Survey crews and search teams need to carry sensors, relays and supplies to places they cannot reach on foot. They need a 10-inch heavy-lift FPV quadcopter: a small four-rotor aircraft, flown through a live camera view, that arrives built and needs only a battery.

The pilot brings the battery and straps. The payload hangs under the aircraft or is strapped to it. An action camera may ride on the nose and counts as payload. Crews work from car boots and rough ground, in dry but dusty weather. They must be able to open the aircraft with hand tools, set it up with the power on, and replace a damaged propeller or arm. The camera's angle is set by hand before each flight and must hold.

Control is by 2.4 GHz radio. The picture goes to analog 5.8 GHz goggles.

| Subject | Target or limit |
|---|---|
| Yearly volume | 300 |
| Payload | 3 kg |
| Propeller diameter | 10 in (254 mm) |
| Battery | six cells, 22.2 V (25.2 V full), 6 Ah, 1.1 kg, XT60 plug |
| Straps | 20 mm wide |
| Full thrust | at least twice the laden weight |
| Hover with full payload | at least 6 min |
| Mass without battery and payload | at most 1.4 kg |
| Size with propellers and antenna, without battery and payload | at most 600 long, 650 wide, 170 mm high |
| Control and picture | 5 km in clear sight |
| Camera angle | level to 35° up |
| Pull on the battery plug | 60 N |
| Action camera | two-prong base, M5 cross screw, up to 150 g |
| Air temperature | -10 to 40 °C |

## Design

**What 3 kg asks of each rotor**

1. I allow 1.2 kg for the aircraft. With the pack and payload it weighs 5.3 kg, so each rotor lifts 5.3 × 9.81 / 4 = 13 N in a hover. Twice the laden weight is 26 N a rotor. I design the structure for 32 N.

**Where four 254 mm discs fit**

2. The motors stand 264 mm apart fore and aft and 324 mm apart across. The tips clear each other by 264 - 254 = 10 mm. Beside the body the tips pass at y = 162 - 127 = 35 mm, and the cover ends at 24.5 mm. A 264 mm square would bring the tips to 5 mm from the middle, at a height where they would cut the cover. A 324 mm square also fits the size limit, but it puts each motor 30 mm further fore or aft and gains nothing we need.

3. The battery goes under the belly. On top it would block the antenna, the satellite receiver and the cover. A 2.5 mm rubber pad grips it and stands proud of the screw heads (1 and 1.65 mm). The rear strap uses two 28 × 7 mm slots; the front strap passes between the plates.

**Arms that carry thrust and knocks**

4. Each arm is a fork in one 6 mm piece, clamped between two 2 mm plates. A single strut would take fore-and-aft knocks in sideways bending. The fork takes them as push and pull between outer screws 41 mm apart at the front and 71 mm at the rear.

5. The struts are hollow underneath, with a 1.5 mm skin and 1.8 mm walls. The harshest assumption is the thin rear strut carrying all the thrust alone. Where its pocket reaches full width, that gives 32 N × 143 mm / 27.2 mm³ = 168 MPa. 7075-T6 yields near 500 MPa.

6. Carbon laminate would save about 150 g at the same sections. I choose aluminium because it takes pockets, press-fitted dowels and press nuts, and because the top plate can then cool the speed controller. The mass limit allows it. The arms, spine, cheeks and posts are 7075; the plates are 6061.

**Propeller and winding chosen together**

7. The propeller has three blades, with an even 8-inch pitch over its outer half. I estimate 0.24 N m at 7,900 rpm in a laden hover, and 0.58 N m at 12,400 rpm for 32 N.

8. The motor drives it directly. A 640 rpm/V winding gives 60 / (2π × 640) = 0.0149 N m an ampere. A 900 rpm/V winding would need 55 A for the full torque, and leads and switches would have to carry it.

| Each rotor | Needs | Has |
|---|---|---|
| Hover torque | 0.24 N m | 0.3 rated |
| Full-throttle torque | 0.58 N m | 0.58 peak |
| Full-throttle current | 0.58 / 0.0149 = 39 A | 42 A |

9. Two 5 × 11 × 5 mm bearings sit in the motor's column. Thrust pulls the lower one up against a shoulder. With the 15 N preload spring it carries 32 + 15 = 47 N. The shaft is 42CrMo4, held from below by a brass retainer and an M3 screw.

10. The propeller is injection moulded in 30 % glass-filled nylon. Crews will break propellers, and moulding repeats the twisted blade and its thin edges. The left- and right-handed versions each need a mould. The rotor cap's 24 serrations bite into the hub under an M5 lock nut.

**Power that may be unplugged roughly**

11. The battery plug lies between the plates, in pockets 1.05 mm deep. A printed clamp drops a key into the plug's grip recess, to keep a pull off the solder. A plug on loose leads would pull on the boards.

12. Two 12 AWG leads run from the plug through the rear slots and the rear post to the speed controller. Three 18 AWG leads per motor are taped along one strut. The speed controller loses an estimated 7 W in a hover and 36 W at full throttle. A thermal pad takes this into the top plate at about 2 K/W.

**A nose that guards the lens, a roof that opens**

13. Two milled cheeks hold the 19 mm camera between silicone inserts, whose squeeze holds its angle. A wedge on each cheek stops the tilt at 6° down and 40° up. The lens stays inside the cheeks' outline throughout.

14. Two 2 mm spine frames stand on two posts. They carry a nylon tray with the satellite module and antenna socket and, together with the cheeks, the action-camera fork at the nose.

15. The canopy is printed from nylon powder with 1.5 mm walls. Its undercut bosses and ducts would need a mould with slides, hard to justify for 300 a year. It hinges at the tail and opens to 98°. A lift-off cover would leave a loose part on rough ground. The transmitter stays unpowered until the pilot switches it on, so set-up without the antenna doesn't harm it. The propellers must come off before set-up under power.

**Making**

- Milled: plates, arms, spine frames, posts, cheeks, tail bracket.
- Turned: spacers, rotor rings, shafts, retainers, spring seats; motor bases and rotor caps are then milled.
- Nylon powder: canopy, tray, camera mount, plug clamp.
- Moulded: propellers, camera inserts. Die-cut: battery pad.
- Placed and reflowed: speed and flight controllers.
- Bought: wound stators, magnets, bearings, wave springs, camera, 2.5 W video transmitter, receiver, satellite module, antennas, plug, capacitor, fasteners.

**Assembly**

1. Press the nuts into the top plate, and the dowels and standoffs into the bottom plate. Set the arms on the dowels and close the frame.
2. Fit the posts, tail bracket, plug and clamp.
3. Fit the speed controller. Build and balance the motors, screw them on and solder their leads while the board lies open.
4. Add the flight controller, transmitter and receiver, and solder the small leads.
5. Fit the spine, camera mount, cheeks, camera and battery pad.
6. Fit the canopy and antenna, then the propellers.

To open the canopy, unscrew the antenna and two side screws.

**Check against the brief**

| Target | Verdict |
|---|---|
| 300 a year | not shown yet; only propellers and camera inserts need moulds, but milling and assembly hours have to be worked out |
| 3 kg payload | to be tested; with the load centred, the estimated hover torque is below the rating, and one strut alone would see 168 MPa |
| 254 mm propellers | met; a nominal 10 in, about 253.5 mm across the rounded tips |
| Battery and plug | plug met, an XT60H; the capacitor takes 35 V, but the switches' voltage rating has to be settled; currents to be tested: an estimated 41 A in a hover against 60 A steady, and 156 A at full throttle against 180 A for seconds |
| 20 mm straps | front met, 26 mm between standoffs; the rear slots are 28 mm long, but the battery leads rise through the upper pair; fit to be tested, and if the strap binds, the leads need their own openings |
| Twice the laden weight | 4 × 32 / 52 = 2.5 estimated on a full pack, about 2 at 22.2 V; to be tested, and a shortfall means another propeller or winding |
| 6 min hover | 41 A × 0.1 h = 4.1 of 6 Ah; to be tested |
| 1.4 kg | 1.1 kg budgeted without the tray under the pack, 1.2 kg allowed with it; to be weighed |
| Size | met; 518 × 578 × 147 mm with the antenna, against 600 × 650 × 170 |
| 5 km | to be tested |
| Level to 35° up | met; 6° down to 40° up; its hold under vibration is to be tested |
| 60 N on the plug | 60 / (6 × 0.4) = 25 MPa on the key, 40 if it prints 0.15 mm short; its bite must be gauged, then tested |
| Action camera | fork met, with two 3.2 mm gaps and a 5.3 mm hole; hold with 150 g to be tested |
| -10 to 40 °C | a hover warms the speed controller by 14 K; full throttle would add 72 K if held, 112 °C in 40 °C air, so it is for bursts; to be tested |
| Hand tools, set-up under power | hand tools met, a 2 mm key and an 8 mm spanner; the open canopy's tail clears the mating battery plug by only about 1 mm, to be tested |
| Arm and propeller replacement | propeller met, one nut frees it; arm to be settled with the buyer, as it is slow, with 20 + 4 screws |
| Rough ground | missed; on landing, a stone could pierce the pack |

**Weak spots still open**

- The dowels trap the arms. Replacing one means freeing 20 screws to drop the bottom plate, unscrewing the motor and cutting the tape on its leads. The buyer has to say whether crews can do this.
- The rear arms are softer: I estimate 2.4 mm of lift at full thrust, against 1.3 mm in front. The arms ring at roughly 45 and 60 Hz, which the rotors pass through while speeding up. If a run-up upsets the gyro, the struts must get deeper.
- Full throttle uses all of the motor's peak torque. If tests ask for more, it must be capped.
- The motors are open to dust; the bearing shields are their only seals. Service in dust isn't shown; a dust run must decide on sealed bearings.
- There are no legs, so a strapped-on pack touches the ground first. This one is the worst, because a stone could pierce a cell and start a fire: before release, a stiff tray must go under the pack and keep it undamaged when the fully laden aircraft lands on stones. The brief gives the pack's mass but not its length, width or height. These have to be settled first, then the tray's thickness and edges, its hold under the straps and the way past it for a hanging payload. Landings on stones must then prove it. The model doesn't have this tray yet.
- There is no fuse, and no main switch but the plug. Whether that will do is a question for the buyer.

design.py (build123d, millimetres) builds the pieces and their assembly, and ends with product, the parts list, where each made piece names the folder of its shop programs. Its other words: bodies: what moves as one, the first standing still; joins: how the copies of a body hold; joints: a tree, each at 0 in the pose drawn; after: joints that move first; holds_by: the pair that keeps a setting, or hand, or load; flexible: thin and springy; stops: copies that meet at the end of a range; cables: drawn only; order: each copy with the way it comes from, and how far; show: about six seconds of the product at work; comes_out: pulls right out; in_place: wound, tied or threaded where it sits; carries: the load of its use; yearly: how many are made in a year; spec: the ratings, loads, sizes and flows of such a product; drives: what moves each axis; tools: tool points with their payload; balances: it walks, flies, swims or balances. Part 1 of 2:

FILE: design.py
"""A 10-inch heavy-lift FPV quadcopter. x forward, y to the left, z up, origin on the floor between the motors."""

import math
from functools import cache

from build123d import *


# Levels of the frame
BELLY = 2.5  # it stands on its battery pad, which is thicker than the screw heads beside it
PLATE_T, ARM_T = 2, 6
ARM_Z = BELLY + PLATE_T
ARM_TOP = ARM_Z + ARM_T
DECK = ARM_TOP + PLATE_T
M3_FREE, M2_FREE = 3.2, 2.2
PRESS_NUT_HOLE, PRESS_NUT_D, PRESS_NUT_H, PRESS_NUT_SHANK = 4.2, 5.6, 1.5, 1.5  # broaching nut KF2-M3
STANDOFF_D, STANDOFF_L, STANDOFF_FREE = 4.2, 10, 4.4  # clinched into the bottom plate, they pilot the top plate
DOWEL_D, DOWEL_L, DOWEL_FREE, DOWEL_BACK = 3, 6, 3.1, 9  # one locates each root of an arm, behind its lobe's screw
LEAD_IN = 0.3

# Arms: both struts of an arm aim at its motor. A strut is (its motor, its screw on the plate's lobe, its width).
MOTOR_X, MOTOR_Y = 132, 162
FRONT_MOTOR, REAR_MOTOR = (MOTOR_X, MOTOR_Y), (-MOTOR_X, MOTOR_Y)
FRONT_THIN = (FRONT_MOTOR, (143.3, 32.2), 10.5)
FRONT_WIDE = (FRONT_MOTOR, (103, 37), 13)
REAR_THIN = (REAR_MOTOR, (1.8, 37), 10)
REAR_WIDE = (REAR_MOTOR, (-69, 32.2), 13)
STRUTS = (REAR_WIDE, REAR_THIN, FRONT_WIDE, FRONT_THIN)
CROTCH_R, ROOT_GAP = 2.3, 0.4
PAD = [(-8, 12.3, 3.5), (0, 8, 5), (9, 12.8, 2.5), (20.3, 2, 2.5)]  # half of the motor pad: along the wide strut, across, radius
PAD_NECK = 15
ARM_SKIN, ARM_WALL, POCKET_FROM_LOBE, POCKET_FROM_MOTOR = 1.5, 1.8, 40, 24  # the struts are hollow underneath where they bend little
MOTOR_PCD, MOTOR_CLEAR = 19, 8  # 3115 motor foot: four M3 on a 19 mm circle

# Plates
BODY_HALF, TAIL_X, NOSE_X, NOSE_HALF, CHIN_X = 22, -70.5, 161.5, 16.5, 167
SLOT_X, SLOT_Y, SLOT_L, SLOT_W, SLOT_R = -27.5, 7.7, 28, 7, 2.5  # for a 20 mm battery strap; the front strap passes between the plates, under the stack
BATTERY_PAD_XS, BATTERY_PAD_HOLE = (-66, 104), 7
STACK_X, STACK_PITCH = 55.5, 30.5  # 30.5 mm flight-stack pattern
VTX_X, VTX_PITCH, VTX_ACCESS = 122, 25.5, 4.5  # 25.5 mm transmitter pattern
FRONT_POST_X, REAR_POST_X, POST_SCREW_Y = 96.4, 14.4, 4.6
CHEEK_SCREW, BRACKET_SCREW, BRACKET_NOSE_X = (157.3, 9.5), (-54, 14.5), -33.5

# Posts and spine
POST_L, POST_FOOT_T, POST_SILL, POST_INNER, POST_TOP = 7.5, 2, 4.5, 7, 30.5
POST_LOW_Z, LATCH_Z = 18.8, 27
SPINE_IN, SPINE_T = 11.5, 2
SPINE_OUT = SPINE_IN + SPINE_T
CROWN, BACK_SLOPE, NOSE_SLOPE = (107, 58.4), 6, 9.7
SPINE_TAIL, SPINE_NOSE, SPINE_DEPTH, TONGUE_Z = -29, 142.5, 7.5, 45.8
SPACER_D, SPACER_DROP, SPACER_THREAD, SPACER_CHAMFER = 5, 3.7, 8, 0.3
TRAY_SPACER_XS, MOUNT_SPACER_XS = (-23.5, 40.3, 98.4), (137.4, 169)  # the tray's front spacer leaves a wall to the antenna socket's pocket
PRINT_PLAY = 0.15
TRAY_DEPTH, TRAY_RAIL = 10, 1.4
GPS_X, GPS_SIZE, GPS_SEAT = 22, 18, 7

# Camera cage
CHEEK_LUG, CHEEK_FLOOR, CHEEK_RIM, CHEEK_BOSS, CHEEK_OUT = 6.5, 12.9, 13.7, 15.5, 16.5  # faces, from the middle plane
CHEEK_HEEL, CHEEK_SHIN, LUG_H, WEB_R = 153.7, 163, 4.5, 1.6
CHEEK_CHAMFER = 0.6
CAMERA_AT, CAMERA_TILT, CAMERA_W = (176.4, 29.3), 20, 19  # 19 mm micro camera, M2 side threads
CAMERA_BACK, CAMERA_FACE, CAMERA_SOCKET, LENS_D, LENS_TIP = -7, 3, 3, 12, 13.4
INSERT_TILT, TILT_SWING, INSERT_GRIP = 17, 23, 0.2
STOP_HALF, STOP_BACK = 6.5, -12.5  # the lug behind the camera that ends its tilt
TIE_AT, TIE_BAR_D, TIE_BAR_L = (138, 3, 39.8), 2.8, 10  # holds the camera's lead
CABLE_TIE_BUNDLE = 4
CABLE_TIE_W, CABLE_TIE_T, CABLE_TIE_HEAD_L, CABLE_TIE_HEAD_W, CABLE_TIE_HEAD_H = 2.5, 1, 5, 4.7, 3.6
DIPOLE_AT, DIPOLE_HOLE, DIPOLE_SPAN = (162, 18.4), 2.5, 60
FORK_AT, FORK_R, PRONG_T, PRONG_GAP, FORK_HALF = (161.2, 57.6), 8.7, 3, 3.2, 9.7  # action-camera fork, M5 screw
MOUNT_REAR, MOUNT_FRONT, MOUNT_T, PRONG_ROUND = 122, 173.3, 7.4, 0.6

# Tail bracket and battery plug
HINGE_AT, EAR_R, EAR_IN, EAR_OUT = (-64, 29.8), 5, 8, 12
BRACKET_FOOT_T, BRACKET_BLOCK_T, BRACKET_BLOCK_X = 3.5, 6.5, -48.5
PLUG_W, PLUG_T, PLUG_L, PLUG_POLE, PLUG_GRIP, SHEATH_L = 15.6, 8, 16, 3.6, 13.5, 6  # XT60H
PLUG_Z, PLUG_PLAY = ARM_Z + ARM_T / 2, 0.05  # it lies between the plates, below the swing of the canopy's tail
PLUG_POCKET = (PLUG_T - ARM_T) / 2 + PLUG_PLAY
KEY_X, KEY_L, KEY_W, KEY_BITE = TAIL_X + PLUG_GRIP, 9, 3, 0.6  # the clamp's key, which reaches down into the plug's grip recess
CLAMP_X, CLAMP_L, CLAMP_TOP, CLAMP_SCREW_Y = -54, 9, 24, 10

# Canopy
WALL = 1.5
ROOF_Z, SIDE_Y, SIDE_TAPER = 51.3, 16.9, 0.02  # roof and side wall at x = 0
BEVEL_W, BEVEL_H, SKIRT_Z = 4.6, 3.8, 16.3
CANOPY_TAIL, HOOD_X, BROW_X, CANOPY_NOSE, NOSE_Z, BROW_Z = -79.7, -36, 120.7, 155, 27.3, 57.6
ROOM_HALF, BLISTER_X, BLISTER_Y, SCOOP_Y, RIB_Y, NOSE_RIB_Y = 17, 29.3, 22.2, 24.5, 17.8, 20.3
SCOOP_LIP = ((124.5, -SCOOP_Y), (128.5, -18))  # closes the scoop's mouth below
HATCH_XS, HATCH_L, HATCH_W = (74.4, -15.3), 14.5, 11
VENT_X, VENT_SIZE, VENT_PITCH, VENT_WEB = 22.8, 17.4, 7.5, 1.2
PIN_D, HINGE_HOLE, LATCH_HOLE, LATCH_SLOT, HINGE_PIN_L, LATCH_PIN_L, CANOPY_OPEN = 4, 4.3, 4.4, 5.2, 6, 11, 98
BOSS_R, BOSS_Y, RAMP_H, RAMP_ANGLE = 4, SPINE_OUT + 1.4, 5, 30  # ramps under the latch bosses centre the canopy on the spine
REST_L = 6  # rests under the roof

# Video antenna; lengths run along its axis from the mouth of its nut
ANTENNA_AT, ANTENNA_RISE, SECOND_ANTENNA_X = (85, 52.1), 30, -5
SMA_D, SMA_PITCH, SMA_HOLE, SMA_AF, SMA_NUT_L = 6.35, 0.706, 6.6, 8, 9.5  # SMA, 1/4-36 UNS
BULKHEAD = (-5.5, -3)

# Motor, size 3115; heights from the top of the arm
BELL_D, RING_Z, RING_CHAMFER = 37.5, (4.75, 22.55), 0.3
RING_BORE = 34.3  # leaves a wall that carries the magnets' flux below the steel's knee
POLES, MAGNET_T, MAGNET_ARC = 14, 1.35, 19
TEETH, STATOR_D, STATOR_BORE, STATOR_Z = 12, 31, 14, (6.5, 21.5)
BASE_T, BASE_LUG_D, BASE_HUB_D, COLUMN_SEAT_D = 4, 6, 17, 15.4
BEARING_D, BEARING_W, INNER_RING_D, BEARING_ZS, SHOULDER_BORE = 11, 5, 6.9, (1, 16.5), 9.8  # 685ZZ
SHAFT_D, COLLAR_D, SEAT_D, PRESS, SHAFT_TOP, STUD_L, END_THREAD = 5, 7.6, 5.5, 0.03, 48.5, 11, 7.5
BEARING_SEAT, JOURNAL_D = BEARING_D - 0.015, SHAFT_D - 0.005  # N7 and h5: the bell draws out by hand
SPRING_D, SPRING_BORE, SPRING_FREE, SPRING_H = 7.7, 6, 2.8, 1.7  # a wave spring under the shaft's collar preloads both bearings with 15 N, 5 more or less
SPRING_SEAT_T, SPRING_SEAT_STEP, SPRING_SEAT_BORE = 0.9, 0.3, 5.1
GLUE_GAP, SHAFT_LEAD_IN, STUD_CHAMFER = 0.02, 0.2, 0.55
COLUMN_D, SPIGOT_D = STATOR_BORE - 2 * GLUE_GAP, RING_BORE - 2 * GLUE_GAP
RETAINER_D, RETAINER_T = 6.4, 0.8  # it and the spring's seat bear on the inner rings only
CAP_BORE, RIM_TOP, RIB_TOP, PROP_SEAT, CAP_HUB_D, CAP_Z = 33.6, 25.5, 28.2, 31, 17, 25.7
COMB_H, COMB_SLOT = 2.5, 5.8  # the cap's spigot is a comb that spaces and seats the magnets
SPIGOT_BORE, SPIGOT_RAMP = 32.6, 1.5  # above the ring, the spigot's bore opens out to the rim's
CAP_LOW = STATOR_Z[1] - COMB_H
SPOKES, SPOKE_SLOT, SPOKE_RIB, THIN_RIB, WINDOW_R = 6, 2.8, 1, 0.9, 1.1
SERRATIONS, SERRATION_RS, SERRATION_DEPTH = 24, (4.5, 7.9), 0.4  # they bite into the propeller's hub

# Propeller, 10 inch; a blade station is (radius, leading edge y, trailing edge y, rise over the chord, thickness)
HUB_D, HUB_H, HUB_BORE, HUB_WALL, HUB_POCKET, BLADE_LIFT = 17, 10, 5.1, 2, 7, 0.8
EDGE_T = 0.8  # the blade's edges keep a land that the melt can fill
BLADE = [(6, -4.9, 4.9, 4, 5.8), (9, -5.6, 5.4, 4.8, 4.7), (12, -6.4, 6, 5.6, 3.9), (20, -9.2, 8.5, 8.6, 3.4), (30, -11.4, 10.9, 11.8, 3), (42, -12.4, 12.1, 13, 2.7),
         (60, -11.5, 11.3, 11.8, 2.4), (80, -9.4, 9.4, 7.6, 2), (100, -6.5, 7.3, 4.5, 1.6), (114, -4.3, 6.3, 3, 1.3), (127, -2.6, 5.6, 2.1, 1.1)]
TIP_R, WIDEST_R, HUB_ROUND = 4.5, 42, 0.8
NUT_H, NUT_METAL = 5, 3.2  # DIN 985 M5
# Rotors: name, place, the way it turns from above (1 counter-clockwise), angle of a blade, angle of a spoke
ROTORS = [("front left", (MOTOR_X, MOTOR_Y), -1, 180.7, 35), ("front right", (MOTOR_X, -MOTOR_Y), 1, 177.7, 25),
          ("rear right", (-MOTOR_X, -MOTOR_Y), -1, 87.9, 20), ("rear left", (-MOTOR_X, MOTOR_Y), 1, 89.7, 40)]

# Board stack
BOARD_T, BOARD_HOLE, GROMMET_D, GROMMET_H = 1.6, 4, 5.5, 8  # the grommets leave 6.4 between the boards
BOARD_LIFT = (GROMMET_H - BOARD_T) / 2
ESC_Z = DECK + BOARD_LIFT
FC_Z = ESC_Z + GROMMET_H
ESC_HALF, ESC_FRONT, ESC_REAR, FC_HALF = 21, 25, -30.5, 19.8  # the speed controller is as long as its 5 x 6 switches need
PHASE_XS, PHASE_Y, BATTERY_PAD, CAP_LEAD = (21.3, 8.7, 2.9), 19, (-27.4, 6.3), (-28.9, 2.5)
FC_NOTCH, FC_PADS_FRONT, FC_PADS_REAR, FC_PAD_PITCH = 17.5, (15.9, 13.3), (-20.7, -18.1), 2.2
ESC_SOCKET_Y, FC_SOCKET_Y = -1.5, 5.5
HEAT_PAD_L, HEAT_PAD_W = 23, 35  # leads the speed controller's heat into the top plate
BATTERY_LEAD_D, LEAD_D, CORE_D = 4.4, 2.3, 0.9
TAPE_W, TAPE_T, FRONT_TAPES, REAR_TAPES = 9, 0.3, (28, 68), (28, 122)  # along the struts that carry the motors' leads
# The flight controller's solder pads: row, and place of the first pad from the middle
RECEIVER_PADS, VTX_PADS, CAMERA_PADS, GPS_PADS = (FC_PADS_FRONT[0], -4), (FC_PADS_FRONT[0], 1), (FC_PADS_FRONT[1], 0), (FC_PADS_REAR[0], 1)
CAPACITOR_D, CAPACITOR_L, CAPACITOR_Z, SLEEVE_T = 12.5, 20, 28.4, 1
VTX_L, VTX_W, VTX_H, RX_X = 33, 32, 12.8, 146
VTX_SOCKET_Z = POST_SILL + 1.8  # its plug goes in over the front post's sill
HEAD_D, HEAD_H, BUTTON_H = 6, 1, 1.65  # ultra-low screw heads, and button heads

UP = (Align.CENTER, Align.CENTER, Align.MIN)
DOWN = (Align.CENTER, Align.CENTER, Align.MAX)


def tan(degrees):
    return math.tan(math.radians(degrees))


def polar(r, degrees):
    return r * math.cos(math.radians(degrees)), r * math.sin(math.radians(degrees))


def outline(corners):
    """A flat face through corners (x, y) or (x, y, radius)."""
    points, edges, ends = [Vector(c[0], c[1]) for c in corners], [], []
    for k, (p, c) in enumerate(zip(points, corners)):
        a, b = (points[k - 1] - p).normalized(), (points[(k + 1) % len(points)] - p).normalized()
        r, half = c[2] if len(c) > 2 else 0, math.radians(a.get_angle(b)) / 2
        ends.append((p + a * r / math.tan(half), p + (a + b).normalized() * r * (1 / math.sin(half) - 1), p + b * r / math.tan(half)) if r else (p,))
    for last, this in zip(ends[-1:] + ends, ends):
        if (this[0] - last[-1]).length > 1e-6:
            edges.append(Edge.make_line(last[-1], this[0]))
        if len(this) > 1:
            edges.append(Edge.make_three_point_arc(*this))
    face = Face(Wire(edges))
    return face if face.normal_at().Z > 0 else -face


def mirrored(half):
    """The corners of one side, followed by those of the other."""
    return [*half, *((c[0], -c[1], *c[2:]) for c in reversed(half) if c[1])]


def pairs(*places):
    return [(x, side * y) for x, y in places for side in (1, -1)]


def square(x, pitch):
    return pairs((x + pitch / 2, pitch / 2), (x - pitch / 2, pitch / 2))


def flank(y):
    """The upright plane y to the right of the middle, facing outward; its sketches are in x and z."""
    return Plane.XZ.offset(y)


def spine_top(x):
    return CROWN[1] - abs(x - CROWN[0]) * tan(BACK_SLOPE if x < CROWN[0] else NOSE_SLOPE)


def spacer_at(x):
    return x, spine_top(x) - SPACER_DROP


def heading(strut):
    return (Vector(strut[0]) - Vector(strut[1])).normalized()


def on_strut(strut, along, across):
    """A point from the strut's screw: along it toward the motor, and across it toward the nose."""
    u = heading(strut)
    return tuple(Vector(strut[1]) + u * along + Vector(u.Y, -u.X) * across)[:2]


def strut_edge(strut, side, y=None, x=None):
    """Where the strut's forward (1) or rearward (-1) edge reaches y or x."""
    p, u = Vector(on_strut(strut, 0, side * strut[2] / 2)), heading(strut)
    return tuple(p + u * ((y - p.Y) / u.Y if x is None else (x - p.X) / u.X))[:2]


def reach(strut):
    return (Vector(strut[0]) - Vector(strut[1])).length


def motor_angle(wide):
    return math.degrees(math.atan2(heading(wide).Y, heading(wide).X))


def motor_screws(wide):
    return [tuple(Vector(wide[0]) + Vector(polar(MOTOR_PCD / 2, motor_angle(wide) + 45 + 90 * k)))[:2] for k in range(4)]


def solder_pads(group, count):
    return [(group[0], (group[1] + k) * FC_PAD_PITCH) for k in range(count)]


def antenna_plane(x):
    """z runs up the antenna's axis, x across the aircraft."""
    return Plane((x, 0, ANTENNA_AT[1] + spine_top(x) - spine_top(ANTENNA_AT[0])), (0, 1, 0), (polar(-1, ANTENNA_RISE)[0], 0, polar(1, ANTENNA_RISE)[1]))


LOBE_SCREWS = pairs(*(s[1] for s in STRUTS))
POST_SCREWS = pairs((FRONT_POST_X, POST_SCREW_Y), (REAR_POST_X, POST_SCREW_Y))
ROOT_SCREWS = POST_SCREWS + pairs(CHEEK_SCREW, BRACKET_SCREW)
STACK_SCREWS, VTX_SCREWS = square(STACK_X, STACK_PITCH), square(VTX_X, VTX_PITCH)
DOWELS = pairs(*(on_strut(s, -DOWEL_BACK, 0) for s in STRUTS))


# ---- Frame: milled from sheet

def lead_in(d):
    """The chamfer at the mouth of a hole that opens upward."""
    return Cone(d / 2, d / 2 + LEAD_IN, LEAD_IN, align=DOWN, mode=Mode.PRIVATE)


def arm(wide, thin, wide_root, thin_root, root_screws):
    """A forked left arm. Each root's corners run from its strut's forward edge to its rearward edge."""
    slope = lambda s: heading(s).X / heading(s).Y
    a, b = strut_edge(wide, 1, 0)[0], strut_edge(thin, -1, 0)[0]
    crotch = strut_edge(wide, 1, (b - a) / (slope(wide) - slope(thin)))
    pad = [(*on_strut(wide, reach(wide) + u, v), r) for u, v, r in mirrored(PAD)]
    necks = [(*on_strut(s, reach(s) - PAD_NECK, side * s[2] / 2), 4) for s, side in ((thin, 1), (wide, -1))]
    dowels = [on_strut(s, -DOWEL_BACK, 0) for s in (wide, thin)]
    with BuildPart() as part:
        with BuildSketch():
            add(outline([necks[0], *pad, necks[1], *wide_root[::-1], (*crotch, CROTCH_R), *thin_root[::-1]]))
            with Locations(wide[1], thin[1], *root_screws, *motor_screws(wide)):
                Circle(M3_FREE / 2, mode=Mode.SUBTRACT)
            with Locations(wide[0]):
                Circle(MOTOR_CLEAR / 2, mode=Mode.SUBTRACT)
            with Locations(dowels):
                Circle(DOWEL_FREE / 2, mode=Mode.SUBTRACT)
        extrude(amount=ARM_T)
        with BuildSketch():
            for strut in (wide, thin):
                ends = [on_strut(strut, along, 0) for along in (POCKET_FROM_LOBE, reach(strut) - POCKET_FROM_MOTOR)]
                SlotArc(Edge.make_line(*ends), strut[2] - 2 * ARM_WALL)
        extrude(amount=ARM_T - ARM_SKIN, mode=Mode.SUBTRACT)
        with Locations([from_below(x, y, 0) for x, y in dowels]):
            add(lead_in(DOWEL_FREE), mode=Mode.SUBTRACT)
    return part.part


def make_front_arm():
    wide_root = [(*strut_edge(FRONT_WIDE, side, ROOT_GAP), 2) for side in (1, -1)]  # between the plates
    thin_root = [(*strut_edge(FRONT_THIN, 1, NOSE_HALF), 3), (NOSE_X, NOSE_HALF, 2), (NOSE_X, 5, 2), (*strut_edge(FRONT_THIN, -1, 5), 2)]
    return arm(FRONT_WIDE, FRONT_THIN, wide_root, thin_root, [(FRONT_POST_X, POST_SCREW_Y), CHEEK_SCREW])


def make_rear_arm():
    toe, inner = BRACKET_SCREW[0] + 5.5, PLUG_W / 2 + 0.5
    wide_root = [(*strut_edge(REAR_WIDE, 1, 20), 3), (toe, 20, 3), (toe, inner, 3), (*strut_edge(REAR_WIDE, -1, inner), 3)]  # between the plates
    thin_root = [(*strut_edge(REAR_THIN, 1, x=24), 5), (REAR_POST_X + 5, ROOT_GAP, 2), (REAR_POST_X - 5, ROOT_GAP, 2), (*strut_edge(REAR_THIN, -1, x=REAR_POST_X - 5), 3)]
    return arm(REAR_WIDE, REAR_THIN, wide_root, thin_root, [(REAR_POST_X, POST_SCREW_Y), BRACKET_SCREW])


def make_right_front_arm():
    return mirror(make_front_arm(), Plane.XZ)


def make_right_rear_arm():
    return mirror(make_rear_arm(), Plane.XZ)


def plug_pocket():
    """Open to the tail."""
    half = PLUG_W / 2 + 2 * PLUG_PLAY
    return outline(mirrored([(TAIL_X - 1, half + 1), (TAIL_X + 1, half), (TAIL_X + PLUG_L + SHEATH_L + 0.2, half, 2.1)]))


def key_slot():
    with BuildSketch() as slot:
        with Locations((KEY_X, 0)):
            SlotOverall(KEY_L + 4 * PRINT_PLAY, KEY_W + 2 * PRINT_PLAY, rotation=90)
    return slot.sketch


def plate_outline(nose_x):
    """The body, with a lobe over each of the eight struts."""
    feet = [((*strut_edge(REAR_WIDE, -1, x=TAIL_X), 4), (*strut_edge(REAR_WIDE, 1, BODY_HALF), 5)),
            ((*strut_edge(REAR_THIN, -1, BODY_HALF), 5), (*strut_edge(REAR_THIN, 1, BODY_HALF), 15)),
            ((*strut_edge(FRONT_WIDE, -1, BODY_HALF), 5), (*strut_edge(FRONT_WIDE, 1, BODY_HALF), 5)),
            ((*strut_edge(FRONT_THIN, -1, BODY_HALF), 6), (*strut_edge(FRONT_THIN, 1, NOSE_HALF), 3))]
    half = []
    for strut, (rear, front) in zip(STRUTS, feet):
        r = strut[2] / 2
        half += [rear, (*on_strut(strut, r, -r), r), (*on_strut(strut, r, r), r), front]
    return outline(mirrored([*half, (nose_x, NOSE_HALF, 2)]))


def make_bottom_plate():
    with BuildPart() as plate:
        with BuildSketch():
            add(plate_outline(CHIN_X))
            with Locations(LOBE_SCREWS + ROOT_SCREWS):
                Circle(M3_FREE / 2, mode=Mode.SUBTRACT)
            with Locations(STACK_SCREWS):
                Circle(STANDOFF_D / 2, mode=Mode.SUBTRACT)
            with Locations(DOWELS):
                Circle(DOWEL_D / 2, mode=Mode.SUBTRACT)  # reamed for a press fit
            with Locations(VTX_SCREWS):
                Circle(VTX_ACCESS / 2, mode=Mode.SUBTRACT)  # for the driver
            with Locations(pairs((SLOT_X, SLOT_Y))):
                RectangleRounded(SLOT_L, SLOT_W, SLOT_R, mode=Mode.SUBTRACT)
        extrude(amount=PLATE_T)
        extrude(Pos(0, 0, PLATE_T) * plug_pocket(), -PLUG_POCKET, mode=Mode.SUBTRACT)
    return plate.part


def make_top_plate():
    with BuildPart() as plate:
        with BuildSketch():
            add(plate_outline(NOSE_X))
            with Locations(LOBE_SCREWS + [(BRACKET_NOSE_X, 0)]):
                Circle(PRESS_NUT_HOLE / 2, mode=Mode.SUBTRACT)
            with Locations(ROOT_SCREWS):
                Circle(M3_FREE / 2, mode=Mode.SUBTRACT)
            with Locations(STACK_SCREWS):
                Circle(STANDOFF_FREE / 2, mode=Mode.SUBTRACT)
            with Locations(VTX_SCREWS):
                Circle(M2_FREE / 2, mode=Mode.SUBTRACT)
            with Locations(pairs((SLOT_X, SLOT_Y))):
                RectangleRounded(SLOT_L, SLOT_W, SLOT_R, mode=Mode.SUBTRACT)
            add(key_slot(), mode=Mode.SUBTRACT)
        extrude(amount=PLATE_T)
        extrude(plug_pocket(), PLUG_POCKET, mode=Mode.SUBTRACT)
        with Locations([from_below(x, y, 0) for x, y in STACK_SCREWS]):
            add(lead_in(STANDOFF_FREE), mode=Mode.SUBTRACT)
    return plate.part


def battery_pad_outline():
    return mirrored([(x, BODY_HALF, 4) for x in BATTERY_PAD_XS])


def battery_pad_windows():
    """For the rear strap, and for each post's pair of screws."""
    strap = [(SLOT_X + way * SLOT_L / 2, SLOT_Y + SLOT_W / 2, SLOT_R) for way in (-1, 1)]
    posts = [[(x + way * BATTERY_PAD_HOLE / 2, POST_SCREW_Y + BATTERY_PAD_HOLE / 2, 3) for way in (-1, 1)] for x in (FRONT_POST_X, REAR_POST_X)]
    return [mirrored(half) for half in (strap, *posts)]


BATTERY_PAD_HOLES = STACK_SCREWS + pairs(BRACKET_SCREW)


def make_battery_pad():
    """Grips the pack that is strapped under the belly, and keeps it 1.5 off the screw heads."""
    with BuildPart() as pad:
        with BuildSketch():
            add(outline(battery_pad_outline()))
            add([outline(window) for window in battery_pad_windows()], mode=Mode.SUBTRACT)
            with Locations(BATTERY_PAD_HOLES):
                Circle(BATTERY_PAD_HOLE / 2, mode=Mode.SUBTRACT)
        extrude(amount=BELLY)
    return pad.part


def make_spine_frame():
    """Lies flat: its x and y are the aircraft's x and z."""
    foot, leg = DECK + POST_FOOT_T, POST_L / 2
    under = lambda x, r: (x, spine_top(x) - SPINE_DEPTH, r)
    with BuildPart() as frame:
        with BuildSketch():
            add(outline([(SPINE_TAIL, spine_top(SPINE_TAIL)), (*CROWN, 10), (SPINE_NOSE, spine_top(SPINE_NOSE)), (SPINE_NOSE, TONGUE_Z, 2), (128.5, TONGUE_Z, 3), (124, 48.8, 2),
                         (FRONT_POST_X + leg, 29.3, 4), (FRONT_POST_X + leg, foot), (FRONT_POST_X - leg, foot), under(FRONT_POST_X - leg, 4),
                         under(REAR_POST_X + leg, 4), (REAR_POST_X + leg, foot), (REAR_POST_X - leg, foot), (-26, 34.3, 6)]))
            add(outline([(FRONT_POST_X + leg, 32.8, 1.6), (FRONT_POST_X + leg, 51, 10), (120.5, 49.6, 2)]), mode=Mode.SUBTRACT)
            add(outline([(REAR_POST_X - leg, 17.6, 1.6), under(REAR_POST_X - leg, 5), (-26, spine_top(-26) - SPINE_DEPTH + 0.3, 2.7)]), mode=Mode.SUBTRACT)
            with Locations([spacer_at(x) for x in (*TRAY_SPACER_XS, MOUNT_SPACER_XS[0])] + [(x, z) for x in (FRONT_POST_X, REAR_POST_X) for z in (POST_LOW_Z, LATCH_Z)]):
                Circle(M3_FREE / 2, mode=Mode.SUBTRACT)
        extrude(amount=SPINE_T)
    return frame.part


def make_post():
    """A U that stands on the top plate and carries both spine frames; the leads pass through it."""
    top = POST_TOP - DECK
    half = [(0, SPINE_OUT), (POST_FOOT_T, SPINE_OUT), (POST_FOOT_T, SPINE_IN), (top, SPINE_IN), (top, POST_INNER), (POST_SILL, POST_INNER)]
    with BuildPart() as post:
        with BuildSketch(Plane.YZ):
            add(outline([(y, z) for z, y in mirrored(half)]))
        extrude(amount=POST_L / 2, both=True)
        with Locations(pairs((0, POST_SCREW_Y))):
            Cylinder(1.5, POST_SILL, align=UP, mode=Mode.SUBTRACT)  # M3
        with BuildSketch(Plane.XZ):
            with Locations((0, POST_LOW_Z - DECK), (0, LATCH_Z - DECK)):
                Circle(1.5)  # M3
        extrude(amount=SPINE_IN, both=True, mode=Mode.SUBTRACT)
    return post.part


def make_cross_spacer():
    with BuildPart() as spacer:
        Cylinder(SPACER_D / 2, 2 * SPINE_IN, align=UP)
        chamfer(spacer.edges().filter_by(GeomType.CIRCLE), SPACER_CHAMFER)
        Cylinder(1.25, 2 * SPINE_IN, align=UP, mode=Mode.SUBTRACT)
        with Locations((0, 0, 0), (0, 0, 2 * SPINE_IN - SPACER_THREAD)):
            Cylinder(1.5, SPACER_THREAD, align=UP, mode=Mode.SUBTRACT)  # M3
    return spacer.part


def make_spine_tray():
    """Lies between the spine frames: two antenna bulkheads and the satellite module's seat, joined by two rails."""
    top = lambda x, drop=0: (x, spine_top(x) - drop)
    half, room = SPINE_IN - PRINT_PLAY, SPINE_IN - PRINT_PLAY - TRAY_RAIL
    slope = Plane((GPS_X, 0, spine_top(GPS_X)), z_dir=(-tan(BACK_SLOPE), 0, 1), x_dir=(1, 0, tan(BACK_SLOPE)))
    with BuildPart() as tray:
        with BuildSketch(Plane.XZ):
            add(outline([top(-27.5), top(104), top(104, SPINE_DEPTH), top(94, SPINE_DEPTH), top(92, TRAY_DEPTH), top(-21, TRAY_DEPTH), top(-27.5, 6.5)]))
        extrude(amount=half, both=True)
        for x, rear in ((ANTENNA_AT[0], 46.5), (SECOND_ANTENNA_X, -19.5)):
            axis = antenna_plane(x)
            face = [axis.from_local_coords((0, n, BULKHEAD[1])) for n in (-12, 12)]
            face = sorted(((p.X, p.Z) for p in face), key=lambda p: p[1])
            with BuildSketch(Plane.XZ):
                add(outline([(rear, face[0][1]), *face, (rear, face[1][1])]))
            extrude(amount=room, both=True, mode=Mode.SUBTRACT)
            with BuildSketch(axis.offset(BULKHEAD[0])):
                Circle(SMA_AF / 2 + 1.5)
            extrude(amount=BULKHEAD[1] - BULKHEAD[0])
            with BuildSketch(axis.offset(BULKHEAD[0])):
                RegularPolygon(SMA_AF / 2 + PRINT_PLAY, 6, major_radius=False)  # keeps the socket from turning
            extrude(amount=-14, mode=Mode.SUBTRACT)
            with Locations(axis):
                Cylinder(SMA_HOLE / 2, 2 * -BULKHEAD[0], mode=Mode.SUBTRACT)
        with Locations(slope):
            Box(GPS_SIZE + 0.6, GPS_SIZE + 0.6, GPS_SEAT, align=DOWN, mode=Mode.SUBTRACT)
            with Locations((3, 0)):
                Box(10, 15, 2 * TRAY_DEPTH + 2, mode=Mode.SUBTRACT)  # way for the module's lead
            with Locations((16.5, 0)):
                Box(13, 13, 1.2, align=UP)
            with Locations(pairs((-12.5, half - 2.5))):
                Box(6, 5, 0.7, align=UP)
        with BuildSketch(Plane.XZ):
            with Locations([spacer_at(x) for x in TRAY_SPACER_XS]):
                Circle(SPACER_D / 2 + PRINT_PLAY)
        extrude(amount=half, both=True, mode=Mode.SUBTRACT)
    return tray.part


# ---- Camera cage

def insert_outline(play=0):
    """The D-shaped window of a cheek, about the camera's axis."""
    return outline(mirrored([(-6.2 - play, 11 + play, 4 + play), (3.6 + play, 11 + play, 5 + play), (9.2 + play, 0, 13 + play)]))


CHEEK_NOSE = [(189.5, spine_top(189.5), 2), (197.7, 24.3, 3), (169.6, BELLY, 1)]


def cheek_chamfer_line():
    """Round the nose, from the front screw's boss to the chin."""
    edges = outline([(178, spine_top(178)), *CHEEK_NOSE[:-1], CHEEK_NOSE[-1][:2]]).edges()
    return Wire(edges.sort_by(Axis.X)[1:])


@cache
def make_right_cheek():
    top = lambda x: (x, spine_top(x))
    knee, ankle, brow = (140, 39.5), (CHEEK_SHIN, 13.3), top(148.5)
    between = lambda p, z: (knee[0] + 0.5 + (p[0] - knee[0]) * (z - knee[1]) / (p[1] - knee[1]), z)
    rear, front = (spacer_at(x) for x in MOUNT_SPACER_XS)
    apex = CAMERA_BACK / math.cos(math.radians(TILT_SWING))
    with BuildPart() as cheek:
        with BuildSketch(flank(SPINE_IN)):
            add(outline([top(118.7), *CHEEK_NOSE, (CHIN_X + 0.7, BELLY), (CHIN_X + 0.7, ARM_Z + 0.5, 1.5),
                         (CHEEK_SHIN, ARM_Z + 0.5), (CHEEK_SHIN, DECK, 1.5), (CHEEK_HEEL, DECK)]))
        extrude(amount=CHEEK_OUT - SPINE_IN)
        with BuildSketch(flank(CHEEK_BOSS)):  # the slanted strut stays at full thickness
            add(outline([(brow[0], 60), brow, (*knee, WEB_R), ankle, (CHEEK_SHIN, 0), (200, 0), (200, 60)]))
        extrude(amount=CHEEK_OUT - CHEEK_BOSS, mode=Mode.SUBTRACT)
        with BuildSketch(flank(CHEEK_RIM)):  # and a boss round the front screw
            add(outline([(brow[0], 60), brow, (*knee, WEB_R), ankle, (CHEEK_SHIN, 0), (200, 0), (200, 60)]))
            add(outline([top(163.5), (163.5, 60), (175, 60), top(175), (171.3, 41, 1), (165.8, 41, 1)]), mode=Mode.SUBTRACT)
        extrude(amount=CHEEK_BOSS - CHEEK_RIM, mode=Mode.SUBTRACT)
        with BuildSketch(flank(CHEEK_FLOOR)):
            add(outline([(172, 39.3, WEB_R), (185.3, 38.5, WEB_R), (189.9, 25.8, WEB_R), (170, 10.8, WEB_R), (164.7, 19.3, WEB_R), (172, 30.8, WEB_R)]))
        extrude(amount=CHEEK_RIM - CHEEK_FLOOR, mode=Mode.SUBTRACT)
        with BuildSketch(flank(CHEEK_RIM)):
            add(Face(cheek_chamfer_line().offset_2d(CHEEK_CHAMFER)))
        extrude(amount=0.05 - CHEEK_CHAMFER, taper=45, mode=Mode.SUBTRACT)
        with BuildSketch(flank(SPINE_IN)):
            add(outline([(SPINE_NOSE + 0.3, 60), (SPINE_NOSE + 0.3, TONGUE_Z - 0.3, 2.3), (110, TONGUE_Z - 0.3), (110, 60)]))  # for the spine's tongue
        extrude(amount=SPINE_T, mode=Mode.SUBTRACT)
        with BuildSketch(flank(SPINE_IN)):
            add(outline([(CHEEK_HEEL, DECK), (NOSE_X, DECK), (NOSE_X, DECK + LUG_H), (CHEEK_HEEL, DECK + LUG_H)]))  # foot lug
            with Locations(Location(CAMERA_AT, INSERT_TILT)):  # the camera's back lands flat on one face of this wedge at each end of its tilt
                add(outline(mirrored([(apex, 0, 1), (apex - STOP_HALF * tan(TILT_SWING), STOP_HALF, 0.5), (STOP_BACK, STOP_HALF, 1)])))
        extrude(amount=CHEEK_LUG - SPINE_IN)
        with Locations((CHEEK_SCREW[0], -CHEEK_SCREW[1], DECK)):
            Cylinder(1.5, LUG_H, align=UP, mode=Mode.SUBTRACT)  # M3
        with BuildSketch(flank(SPINE_IN)):
            add(outline([(*between(brow, knee[1]), WEB_R), (*between(brow, 45.1), WEB_R), (162, 41.5, WEB_R), (164.7, 34.5, WEB_R), (*between(ankle, 34.5), WEB_R)]))
            with Locations(Location(CAMERA_AT, INSERT_TILT)):
                add(insert_outline())
            with Locations(rear, front):
                Circle(M3_FREE / 2)
            with Locations(DIPOLE_AT):
                Circle(DIPOLE_HOLE / 2)
        extrude(amount=CHEEK_OUT - SPINE_IN, mode=Mode.SUBTRACT)
        with BuildSketch(flank(CHEEK_BOSS)):
            with Locations(rear):
                Circle(HEAD_D / 2 + 0.2)
        extrude(amount=CHEEK_OUT - CHEEK_BOSS, mode=Mode.SUBTRACT)
    return cheek.part


def make_left_cheek():
    return mirror(make_right_cheek(), Plane.XZ)


INSERT_H = CHEEK_RIM - CAMERA_W / 2
CAMERA_WASHER_D, CAMERA_WASHER_T = 5, 0.3
INSERT_SEAT, INSERT_FLANGE = INSERT_H - 1.7, SPINE_IN - CAMERA_W / 2


def make_camera_insert():
    """Soft, and drawn as moulded: its flange is squeezed between camera and cheek, its plug into the cheek's window."""
    with BuildPart() as insert:
        with BuildSketch(Plane.XY.offset(-INSERT_GRIP)):
            add(outline(mirrored([(CAMERA_BACK - 0.3, 9.5, 3), (5.5, 9.5, 4), (10.5, 0, 12)])))
        extrude(amount=INSERT_FLANGE + INSERT_GRIP)
        with BuildSketch(Plane.XY.offset(INSERT_FLANGE)):
            add(insert_outline(INSERT_GRIP))
        extrude(amount=CHEEK_RIM - SPINE_IN)
        Cylinder(M2_FREE / 2, 2 * INSERT_H, mode=Mode.SUBTRACT)
        with Locations((0, 0, INSERT_SEAT + INSERT_GRIP)):
            Cylinder(CAMERA_WASHER_D / 2 + 0.2, INSERT_H, align=UP, mode=Mode.SUBTRACT)
    return insert.part


def make_camera_mount():
    top = lambda x, drop=0: (x, spine_top(x) - drop)
    with BuildPart() as mount:
        with BuildSketch(Plane.XZ):
            with Locations(FORK_AT):
                Circle(FORK_R)
            add(outline([top(148), top(MOUNT_FRONT), tuple(Vector(FORK_AT) + Vector(polar(FORK_R, 16)))[:2], tuple(Vector(FORK_AT) + Vector(polar(FORK_R, 150)))[:2]]))
        extrude(amount=FORK_HALF, both=True)
        with Locations([(FORK_AT[0], side * (PRONG_T + PRONG_GAP) / 2, FORK_AT[1]) for side in (1, -1)]):
            Box(40, PRONG_GAP, 40, mode=Mode.SUBTRACT)
        fillet([edge for edge in mount.edges() if edge.center().Z > spine_top(edge.center().X) + 1 and abs(edge.tangent_at(0.5).Y) < 0.01], PRONG_ROUND)
        with BuildSketch(Plane.XZ):
            add(outline([top(MOUNT_REAR), top(MOUNT_FRONT), (*top(MOUNT_FRONT - 0.6, MOUNT_T), 2), top(133, MOUNT_T), top(MOUNT_REAR, 3)]))
        extrude(amount=SPINE_IN - PRINT_PLAY, both=True)
        with Locations(Pos(TIE_AT) * Pos(0, 0, (CABLE_TIE_BUNDLE - TIE_BAR_D) / 2)):  # the bar that the camera's lead is tied to
            Cylinder(TIE_BAR_D / 2, TIE_BAR_L - 2, rotation=(0, 90, 0))
            with GridLocations(TIE_BAR_L - 2.5, 0, 2, 1):
                with Locations((0, 0, -TIE_BAR_D / 2)):
                    Box(2.5, TIE_BAR_D + 1, 9, align=UP)
        with BuildSketch(Plane.XZ):
            with Locations(*(spacer_at(x) for x in MOUNT_SPACER_XS), FORK_AT):
                Circle(SPACER_D / 2 + PRINT_PLAY)
        extrude(amount=SPINE_IN, both=True, mode=Mode.SUBTRACT)
        with BuildSketch(flank(FORK_HALF)):
            with Locations(FORK_AT):
                RegularPolygon(4.1, 6, major_radius=False, rotation=-NOSE_SLOPE)  # for an M5 nut
        extrude(amount=-3, mode=Mode.SUBTRACT)
        with BuildSketch(flank(-FORK_HALF)):
            with Locations(FORK_AT):
                Circle(6)
        extrude(amount=2, mode=Mode.SUBTRACT)
    return mount.part


# ---- Tail

def make_tail_bracket():
    """Carries the canopy's hinge, and the clamp that locks the battery plug under it."""
    x, z = HINGE_AT
    rear = x - EAR_R
    with BuildPart() as bracket:
        with BuildSketch():
            add(outline(mirrored([(rear, EAR_OUT), (BRACKET_SCREW[0], 20.5, 3), (BRACKET_NOSE_X + 4.5, 3.5, 3)])))
        extrude(amount=BRACKET_FOOT_T)
        with Locations(((rear + BRACKET_BLOCK_X) / 2, 0)):
            Box(BRACKET_BLOCK_X - rear, 2 * EAR_OUT, BRACKET_BLOCK_T, align=UP)
        with BuildSketch(Plane.XZ):
            add(outline([(rear, 0), (x + EAR_R, 0), (x + EAR_R, z - DECK + EAR_R, EAR_R), (rear, z - DECK + EAR_R, EAR_R)]))
            with Locations((x, z - DECK)):
                Circle(1.5, mode=Mode.SUBTRACT)  # M3
        extrude(amount=EAR_OUT, both=True)
        with Locations((x, 0, BRACKET_FOOT_T)):
            Box(40, 2 * EAR_IN, 30, align=UP, mode=Mode.SUBTRACT)
        extrude(key_slot(), BRACKET_FOOT_T, mode=Mode.SUBTRACT)
        with Locations(pairs(BRACKET_SCREW)):
            Cylinder(1.5, BRACKET_FOOT_T, align=UP, mode=Mode.SUBTRACT)  # M3
        with Locations(pairs((CLAMP_X, CLAMP_SCREW_Y))):
            Cylinder(1, BRACKET_BLOCK_T, align=UP, mode=Mode.SUBTRACT)  # M2
        with Locations((BRACKET_NOSE_X, 0)):
            Cylinder(M3_FREE / 2, BRACKET_FOOT_T, align=UP, mode=Mode.SUBTRACT)
    return bracket.part


def make_plug_clamp():
    """Bridges the bracket; its key goes through bracket and top plate, and takes the pull on the battery plug."""
    foot, tip = DECK + BRACKET_BLOCK_T, PLUG_Z + PLUG_T / 2 - KEY_BITE
    with BuildPart() as clamp:
        Box(CLAMP_L, 2 * EAR_OUT + 0.6, CLAMP_TOP - foot, align=UP)
        fillet(clamp.edges().filter_by(Axis.Z), 1)
        with BuildSketch():
            with Locations((KEY_X - CLAMP_X, 0)):
                SlotOverall(KEY_L, KEY_W, rotation=90)
        extrude(amount=tip - foot)
        chamfer(clamp.faces().sort_by(Axis.Z)[0].edges(), 0.2)
        with Locations(pairs((0, CLAMP_SCREW_Y))):
            Cylinder(M2_FREE / 2 + 0.05, CLAMP_TOP - foot, align=UP, mode=Mode.SUBTRACT)
    return clamp.part


# ---- Canopy

def roof(x):
    return ROOF_Z + x * tan(BACK_SLOPE)


def wall_y(x):
    return SIDE_Y + x * SIDE_TAPER


def canopy_section(x, inset=0):
    """Right half of the roof, its bevel and the side wall at x, for the outside or the room within."""
    y, z = wall_y(x) - inset, roof(x) - inset
    return [(x, 0, 0), (x, -y, 0), (x, -y, z - BEVEL_H + inset / 2), (x, -y + BEVEL_W - inset * 0.6, z), (x, 0, z)]


def roof_scoop(inset=0):
    """The facet that runs down to a hood's intake."""
    start, x = 20, HOOD_X - 3
    low = [(start, BEVEL_W - wall_y(start), roof(start)), (x, -7.3, roof(x)), (x, 1.6 - wall_y(x), roof(x) - 2.4)]
    plane = Plane(Face(Wire.make_polygon(low)))
    plane = plane if plane.z_dir.Z > 0 else plane.reverse()
    return plane.offset(-inset)


def hood_points(inset=0):
    """One of the two raised ducts on the tail."""
    points = []
    for x in (HOOD_X + inset, CANOPY_TAIL - inset):
        z, rise = roof(x) - inset, 0.4 + 2.2 * (x - CANOPY_TAIL) / (HOOD_X - CANOPY_TAIL)
        inner, outer = -5.5 - inset / 3, inset * 1.2 - wall_y(x)
        points += [(x, inner, z - 2), (x, inner, z), (x, inner - 1.35 * rise, z + rise), (x, outer + (rise + BEVEL_H - inset) / 2, z + rise), (x, outer, z - BEVEL_H + inset)]
    return points


def blisters():
    """Corners of the two tiers of the side blister, which gives the stack and the motor leads their room."""
    x, low, y1, y2 = BLISTER_X, SKIRT_Z, -BLISTER_Y, -SCOOP_Y
    upper = [(-16.5, -16, low), (x - 0.3, -16, 42.2), (102, -16, 42.2), (130, -16, low), (x, y1, low), (x, y1, 38.5), (100, y1, 38.5), (124, y1, low)]
    taper = lambda at: (at, -17 + (y2 + 17) * (at + 14) / (x + 14))
    lower = [(*taper(-14), low), (*taper(11), 28.1), (11, -19.5, 29.1), (x, -21, 31.4), (114, -21, 31.4), (120.5, -18, 29.8),
             (x, y2, low), (x, y2, 28.1), (117, y2, 28.1), *((*corner, low) for corner in SCOOP_LIP)]
    return upper, lower


def vent_holes():
    """Rhombs on the sides of a triangular lattice, cut to a square."""
    length = VENT_PITCH - 2 * VENT_WEB
    with BuildSketch() as vents:
        nodes = [Vector(polar(VENT_PITCH, 30)) * i + Vector(0, VENT_PITCH) * j for i in range(-2, 3) for j in range(-3, 3)]
        with Locations([Location(n + Vector(polar(VENT_PITCH / 2, a)), a) for n in nodes for a in (30, 90, 150)]):
            Polygon((length / 2, 0), (0, length / 2 * tan(30)), (-length / 2, 0), (0, -length / 2 * tan(30)))
        RectangleRounded(VENT_SIZE, VENT_SIZE, 1.5, mode=Mode.INTERSECT)
    return [f for f in vents.faces() if f.area > 1]

@cache
def make_canopy():
    nose = lambda z, inset=0: (BROW_X + (roof(BROW_X) - z) * (CANOPY_NOSE - BROW_X) / (roof(BROW_X) - NOSE_Z) - inset, z)
    latch = (FRONT_POST_X, LATCH_Z)

    def hull(inset):
        with BuildPart() as ahead:
            ConvexPolyhedron(canopy_section(HOOD_X, inset) + canopy_section(160, inset))
            split(bisect_by=roof_scoop(inset), keep=Keep.BOTTOM)
            ConvexPolyhedron(canopy_section(CANOPY_TAIL - inset, inset) + canopy_section(HOOD_X, inset))
        return ahead.part

    with BuildPart() as room:
        add(hull(WALL))
        split(bisect_by=flank(ROOM_HALF), keep=Keep.BOTTOM)
        with BuildSketch(Plane.XZ):
            add(outline([nose(70, 2), nose(BROW_Z, 2), (170, BROW_Z), (170, 70)]))
        extrude(amount=30, mode=Mode.SUBTRACT)
        ConvexPolyhedron(hood_points(1.1))
        for tier in blisters():
            ConvexPolyhedron([(x, y + WALL, z - 1.2) for x, y, z in tier])
        ConvexPolyhedron([(x + dx, y, z) for dx in (-6, 6) for x, y, z in ((118.5, -19.5, 27.5), (117.5, -23.2, 26.8), (124, -23.2, 14.8), (126, -19.5, 14.8))])  # the scoop's mouth
    with BuildPart() as half:
        add(hull(0))
        with BuildSketch(Plane.XZ):
            add(outline([(CANOPY_TAIL, 70), (CANOPY_TAIL, roof(CANOPY_TAIL) - BEVEL_H), (-66, 23.3), (-48, SKIRT_Z), (CANOPY_NOSE, SKIRT_Z), nose(NOSE_Z), nose(70)]))
        extrude(amount=30, mode=Mode.INTERSECT)
        with BuildSketch():  # the nose draws in toward the cheeks
            add(outline([(BROW_X, -wall_y(BROW_X)), (160, -18.5), (160, -30), (BROW_X, -30)]))
        extrude(amount=70, mode=Mode.SUBTRACT)
        with BuildSketch(flank(NOSE_RIB_Y)):  # the raised rib on the nose
            add(outline([(91, 49.8), (92.7, 51.5), (120.7, 54), (147.2, 27), (147.2, 22.5), (144.7, 21), (131.2, 21), (131.2, 23), (132.7, 24.8), (143.7, 24.8),
                         (135.7, 33), (118.2, 34.2), (118.2, 36), (119.7, 37.8), (131.7, 37.8), (122.2, 47.5), (92.2, 48.1)]))
        extrude(amount=ROOM_HALF - NOSE_RIB_Y)
        ConvexPolyhedron(hood_points())
        for tier in blisters():
            ConvexPolyhedron(tier)
        with BuildSketch(flank(15)):  # the rib that runs forward from the hinge
            add(outline([(-62, 33.8), (-33.3, 35.5), (-6.8, 25.5), (-14.3, 20.8), (-27.8, 25.5), (-62, 25.8)]))
            with Locations(HINGE_AT):
                Circle(EAR_R)
        extrude(amount=RIB_Y - 15)
        with BuildSketch(flank(wall_y(-20))):
            add(outline([(-58.5, 31.3), (-33.3, 33), (-11.3, 25), (-13.8, 23.4), (-26.8, 28), (-58.5, 28.3)]))
        extrude(amount=1.6, taper=-20, mode=Mode.SUBTRACT)
        add(room.part, mode=Mode.SUBTRACT)
        ConvexPolyhedron([(x - back - rise * 0.6, y, SKIRT_Z + rise) for x, y in SCOOP_LIP for back in (0, WALL) for rise in (0, WALL)])
        with BuildSketch(flank(EAR_OUT + 0.2)):
            with Locations(HINGE_AT):
                Circle(EAR_R)
        extrude(amount=3)
        with BuildSketch(flank(BOSS_Y)):
            with Locations(latch):
                Circle(BOSS_R)
        extrude(amount=SCOOP_Y - 0.2 - BOSS_Y)
        with BuildSketch(Plane.YZ.offset(FRONT_POST_X)):
            knee, wall = LATCH_Z - BOSS_R, WALL / 2 - SCOOP_Y
            add(outline([(-BOSS_Y, LATCH_Z), (-BOSS_Y, knee), (-BOSS_Y - RAMP_H * tan(RAMP_ANGLE), knee - RAMP_H), (wall, knee - RAMP_H), (wall, LATCH_Z)]))
        extrude(amount=BOSS_R - 0.5, both=True)
        with BuildSketch(Plane.YZ.offset(130)):  # the skirts' lead-in over the cheeks
            add(outline([(-ROOM_HALF, SKIRT_Z), (-ROOM_HALF - 0.7, SKIRT_Z), (-ROOM_HALF, SKIRT_Z + 1.5)]))
        extrude(amount=CANOPY_NOSE - 130, mode=Mode.SUBTRACT)
        with BuildSketch(flank(SPINE_IN)):  # shut, it rests on the spine frames, with its slots on the latch screws' holes
            ends = (FRONT_POST_X - REST_L / 2, FRONT_POST_X + REST_L / 2)
            add(outline([*((x, spine_top(x)) for x in ends), *((x, roof(x) - WALL / 2) for x in ends[::-1])]))
        extrude(amount=SPINE_T)
        with BuildSketch(flank(SCOOP_Y - 0.2)):
            with Locations(latch):
                SlotOverall(HEAD_D + 0.6 + LATCH_SLOT - LATCH_HOLE, HEAD_D + 0.6)
        extrude(amount=1, mode=Mode.SUBTRACT)
        with BuildSketch(Plane.XZ):
            with Locations(HINGE_AT):
                Circle(HINGE_HOLE / 2)
            with Locations(latch):
                SlotOverall(LATCH_SLOT, LATCH_HOLE)  # takes up the print's error in length
        extrude(amount=30, mode=Mode.SUBTRACT)
    with BuildPart() as canopy:
        add(half.part)
        mirror(about=Plane.XZ)
        with BuildSketch(Plane.XY.offset(40)):
            with Locations([(x, 0) for x in HATCH_XS]):
                RectangleRounded(HATCH_L, HATCH_W, 1)
            with Locations((VENT_X, 0)):
                add(vent_holes())
        extrude(amount=30, mode=Mode.SUBTRACT)
        with Locations(antenna_plane(ANTENNA_AT[0])):
            Cylinder(4.9, 30, align=UP, mode=Mode.SUBTRACT)  # lets the antenna's nut draw out
    return canopy.part


# ---- Motor

def turned(corners):
    """A half section in radius and height."""
    return Plane.XZ * outline(corners)


def make_motor_base():
    top, r, column, (low, high) = STATOR_Z[1], BEARING_SEAT / 2, COLUMN_D / 2, BEARING_ZS
    with BuildPart() as base:
        with BuildSketch():
            Circle(BASE_HUB_D / 2)
            for angle in (45, 135):
                SlotCenterToCenter(MOTOR_PCD, BASE_LUG_D, rotation=angle)
            fillet([v for v in vertices() if abs(math.hypot(v.X, v.Y) - BASE_HUB_D / 2) < 0.01 and abs(v.Y) > 0.01], 2.2)
            with PolarLocations(MOTOR_PCD / 2, 4, 45):
                Circle(1.5, mode=Mode.SUBTRACT)  # M3
        extrude(amount=BASE_T)
        revolve(turned([(0, BASE_T), (COLUMN_SEAT_D / 2, BASE_T), (COLUMN_SEAT_D / 2, STATOR_Z[0]), (column, STATOR_Z[0]), (column, top - LEAD_IN), (column - LEAD_IN, top), (0, top)]), Axis.Z)
        revolve(turned([(0, 0), (r + LEAD_IN, 0), (r, LEAD_IN), (r, low + BEARING_W), (SHOULDER_BORE / 2, low + BEARING_W), (SHOULDER_BORE / 2, high), (r, high),
                        (r, top - LEAD_IN), (r + LEAD_IN, top), (0, top)]), Axis.Z, mode=Mode.SUBTRACT)
    return base.part


def make_rotor_ring():
    with BuildPart() as yoke:
        Cylinder(BELL_D / 2, RING_Z[1] - RING_Z[0], align=UP)
        chamfer(yoke.edges().sort_by(Axis.Z)[0], RING_CHAMFER)
        Cylinder(RING_BORE / 2, RING_Z[1] - RING_Z[0], align=UP, mode=Mode.SUBTRACT)
        chamfer(yoke.edges().filter_by(GeomType.CIRCLE).group_by(SortBy.RADIUS)[0], LEAD_IN)
    return yoke.part


CAP_SECTION = [(SEAT_D / 2, CAP_Z + LEAD_IN), (SEAT_D / 2 + LEAD_IN, CAP_Z), (CAP_BORE / 2, CAP_Z), (CAP_BORE / 2, RING_Z[1] + SPIGOT_RAMP), (SPIGOT_BORE / 2, RING_Z[1]),
               (SPIGOT_BORE / 2, CAP_LOW), (SPIGOT_D / 2 - LEAD_IN, CAP_LOW), (SPIGOT_D / 2, CAP_LOW + LEAD_IN), (SPIGOT_D / 2, RING_Z[1]), (BELL_D / 2, RING_Z[1]),
               (BELL_D / 2, RIB_TOP), (CAP_HUB_D / 2, PROP_SEAT), (SEAT_D / 2, PROP_SEAT)]


def cap_windows():
    """What lies between the ribs: six slotted spokes, with a thin rib between each two."""
    far, half, wide = BELL_D / 2 + 3, 180 / SPOKES, SPOKE_SLOT / 2 + SPOKE_RIB
    edge = lambda r: Vector(polar(r, half)) + Vector(polar(THIN_RIB / 2, half - 90))
    apex = edge((wide - edge(0).Y) / polar(1, half)[1])
    wedge = [(apex.X, apex.Y, WINDOW_R), (far, wide), tuple(edge(far))[:2]]
    slot = mirrored([(CAP_HUB_D / 2 + 0.3, SPOKE_SLOT / 2, SPOKE_SLOT / 2), (far, SPOKE_SLOT / 2)])
    return [outline(wedge), outline([(c[0], -c[1], *c[2:]) for c in wedge]), outline(slot)]


def make_rotor_cap():
    with BuildPart() as cap:
        revolve(turned(CAP_SECTION), Axis.Z)
        with BuildSketch(Plane.XY.offset(CAP_LOW)):
            with PolarLocations(SPIGOT_BORE / 2, POLES, MAGNET_ARC / 2):
                Rectangle(4, COMB_SLOT)
        extrude(amount=COMB_H, mode=Mode.SUBTRACT)
        with BuildSketch(Plane.XY.offset(RIM_TOP)):
            with PolarLocations(0, SPOKES):
                add(cap_windows())
        extrude(amount=PROP_SEAT - RIM_TOP, mode=Mode.SUBTRACT)
        with BuildSketch(Plane.XY.offset(PROP_SEAT)):
            with PolarLocations(sum(SERRATION_RS) / 2, SERRATIONS):
                SlotCenterToCenter(SERRATION_RS[1] - SERRATION_RS[0], 2 * SERRATION_DEPTH)
        extrude(amount=0.05 - SERRATION_DEPTH, taper=45, mode=Mode.SUBTRACT)
    return cap.part


COLLAR_Z = STATOR_Z[1] + SPRING_SEAT_T + SPRING_H
SHAFT_STEPS = [(JOURNAL_D, BEARING_ZS[0], COLLAR_Z), (COLLAR_D, COLLAR_Z, CAP_Z), (SEAT_D + PRESS, CAP_Z, PROP_SEAT - 0.5), (SHAFT_D, PROP_SEAT - 0.5, SHAFT_TOP)]


def make_motor_shaft():
    """Journal, collar, the cap's press seat and the M5 propeller stud."""
    with BuildPart() as shaft:
        for d, low, high in SHAFT_STEPS:
            with Locations((0, 0, low)):
                Cylinder(d / 2, high - low, align=UP)
        rims = shaft.edges().filter_by(GeomType.CIRCLE).group_by(Axis.Z)
        chamfer(rims[-1], STUD_CHAMFER)
        rims = shaft.edges().filter_by(GeomType.CIRCLE).group_by(Axis.Z)
        chamfer([rims[0][0], rims[3].sort_by(SortBy.RADIUS)[-1]], SHAFT_LEAD_IN)
        with Locations((0, 0, BEARING_ZS[0])):
            Cylinder(1.5, END_THREAD, align=UP, mode=Mode.SUBTRACT)  # M3
            Cylinder(1.25, END_THREAD + 1.5, align=UP, mode=Mode.SUBTRACT)
    return shaft.part


def make_retainer():
    with BuildPart() as washer:
        Cylinder(RETAINER_D / 2, RETAINER_T, align=UP)
        Cylinder(M3_FREE / 2, RETAINER_T, align=UP, mode=Mode.SUBTRACT)
    return washer.part


def make_spring_seat():
    with BuildPart() as seat:
        Cylinder(RETAINER_D / 2, SPRING_SEAT_STEP, align=UP)
        with Locations((0, 0, SPRING_SEAT_STEP)):
            Cylinder(COLLAR_D / 2, SPRING_SEAT_T - SPRING_SEAT_STEP, align=UP)
        Cylinder(SPRING_SEAT_BORE / 2, SPRING_SEAT_T, align=UP, mode=Mode.SUBTRACT)
    return seat.part


TOOTH_W, SHOE_T, YOKE_D, COIL = 2.4, 0.9, 17.6, (9.2, 14.3, 1.1, 1.8)  # coil: inner and outer radius, build at the side and at the ends


def make_stator_core():
    with BuildPart() as core:
        with BuildSketch():
            Circle(STATOR_D / 2)
            Circle(STATOR_D / 2 - SHOE_T, mode=Mode.SUBTRACT)
            with PolarLocations(STATOR_D / 2, TEETH, 180 / TEETH):
                Rectangle(4, 1.8, mode=Mode.SUBTRACT)
            with PolarLocations((STATOR_D + YOKE_D) / 4 - 0.5, TEETH):
                Rectangle((STATOR_D - YOKE_D) / 2, TOOTH_W)
            Circle(YOKE_D / 2)
            Circle(STATOR_BORE / 2, mode=Mode.SUBTRACT)
        extrude(amount=STATOR_Z[1] - STATOR_Z[0])
    return core.part


def make_stator_winding():
    """Twelve coils, joined by the wires that cross over under the yoke."""
    inner, outer, build, end = COIL
    high = STATOR_Z[1] - STATOR_Z[0]
    with BuildPart() as coil:
        with BuildSketch(Plane.YZ.offset(inner)):
            with Locations((0, high / 2)):
                RectangleRounded(TOOTH_W + 2 * build, high + 2 * end, 1.9)
                Rectangle(TOOTH_W, high, mode=Mode.SUBTRACT)
        extrude(amount=outer - inner)
    with BuildPart() as winding:
        with PolarLocations(0, TEETH):
            add(coil.part)
        revolve(turned([(inner - 0.6, -1.3), (inner + 0.8, -1.3), (inner + 0.8, -0.3), (inner - 0.6, -0.3)]), Axis.Z)
    return winding.part


def make_magnet():
    r = RING_BORE / 2 - GLUE_GAP
    with BuildPart() as magnet:
        revolve(turned([(r - MAGNET_T, 0), (r, 0), (r, STATOR_Z[1] - STATOR_Z[0]), (r - MAGNET_T, STATOR_Z[1] - STATOR_Z[0])]), Axis.Z, MAGNET_ARC)
    return magnet.part


def make_counter_magnet():
    """The same arc, magnetised the other way."""
    return make_magnet()


def ring(outer, bore, high):
    with BuildPart() as part:
        Cylinder(outer / 2, high, align=UP)
        Cylinder(bore / 2, high, align=UP, mode=Mode.SUBTRACT)
    return part.part


def make_bearing_outer_ring():
    with BuildPart() as bearing:
        add(ring(BEARING_D, INNER_RING_D + 0.2, BEARING_W))
        with Locations((0, 0, 0), (0, 0, BEARING_W - 0.3)):
            Cylinder(4.7, 0.3, align=UP, mode=Mode.SUBTRACT)  # the shields lie below the faces
    return bearing.part


def make_bearing_inner_ring():
    return ring(INNER_RING_D, SHAFT_D, BEARING_W)
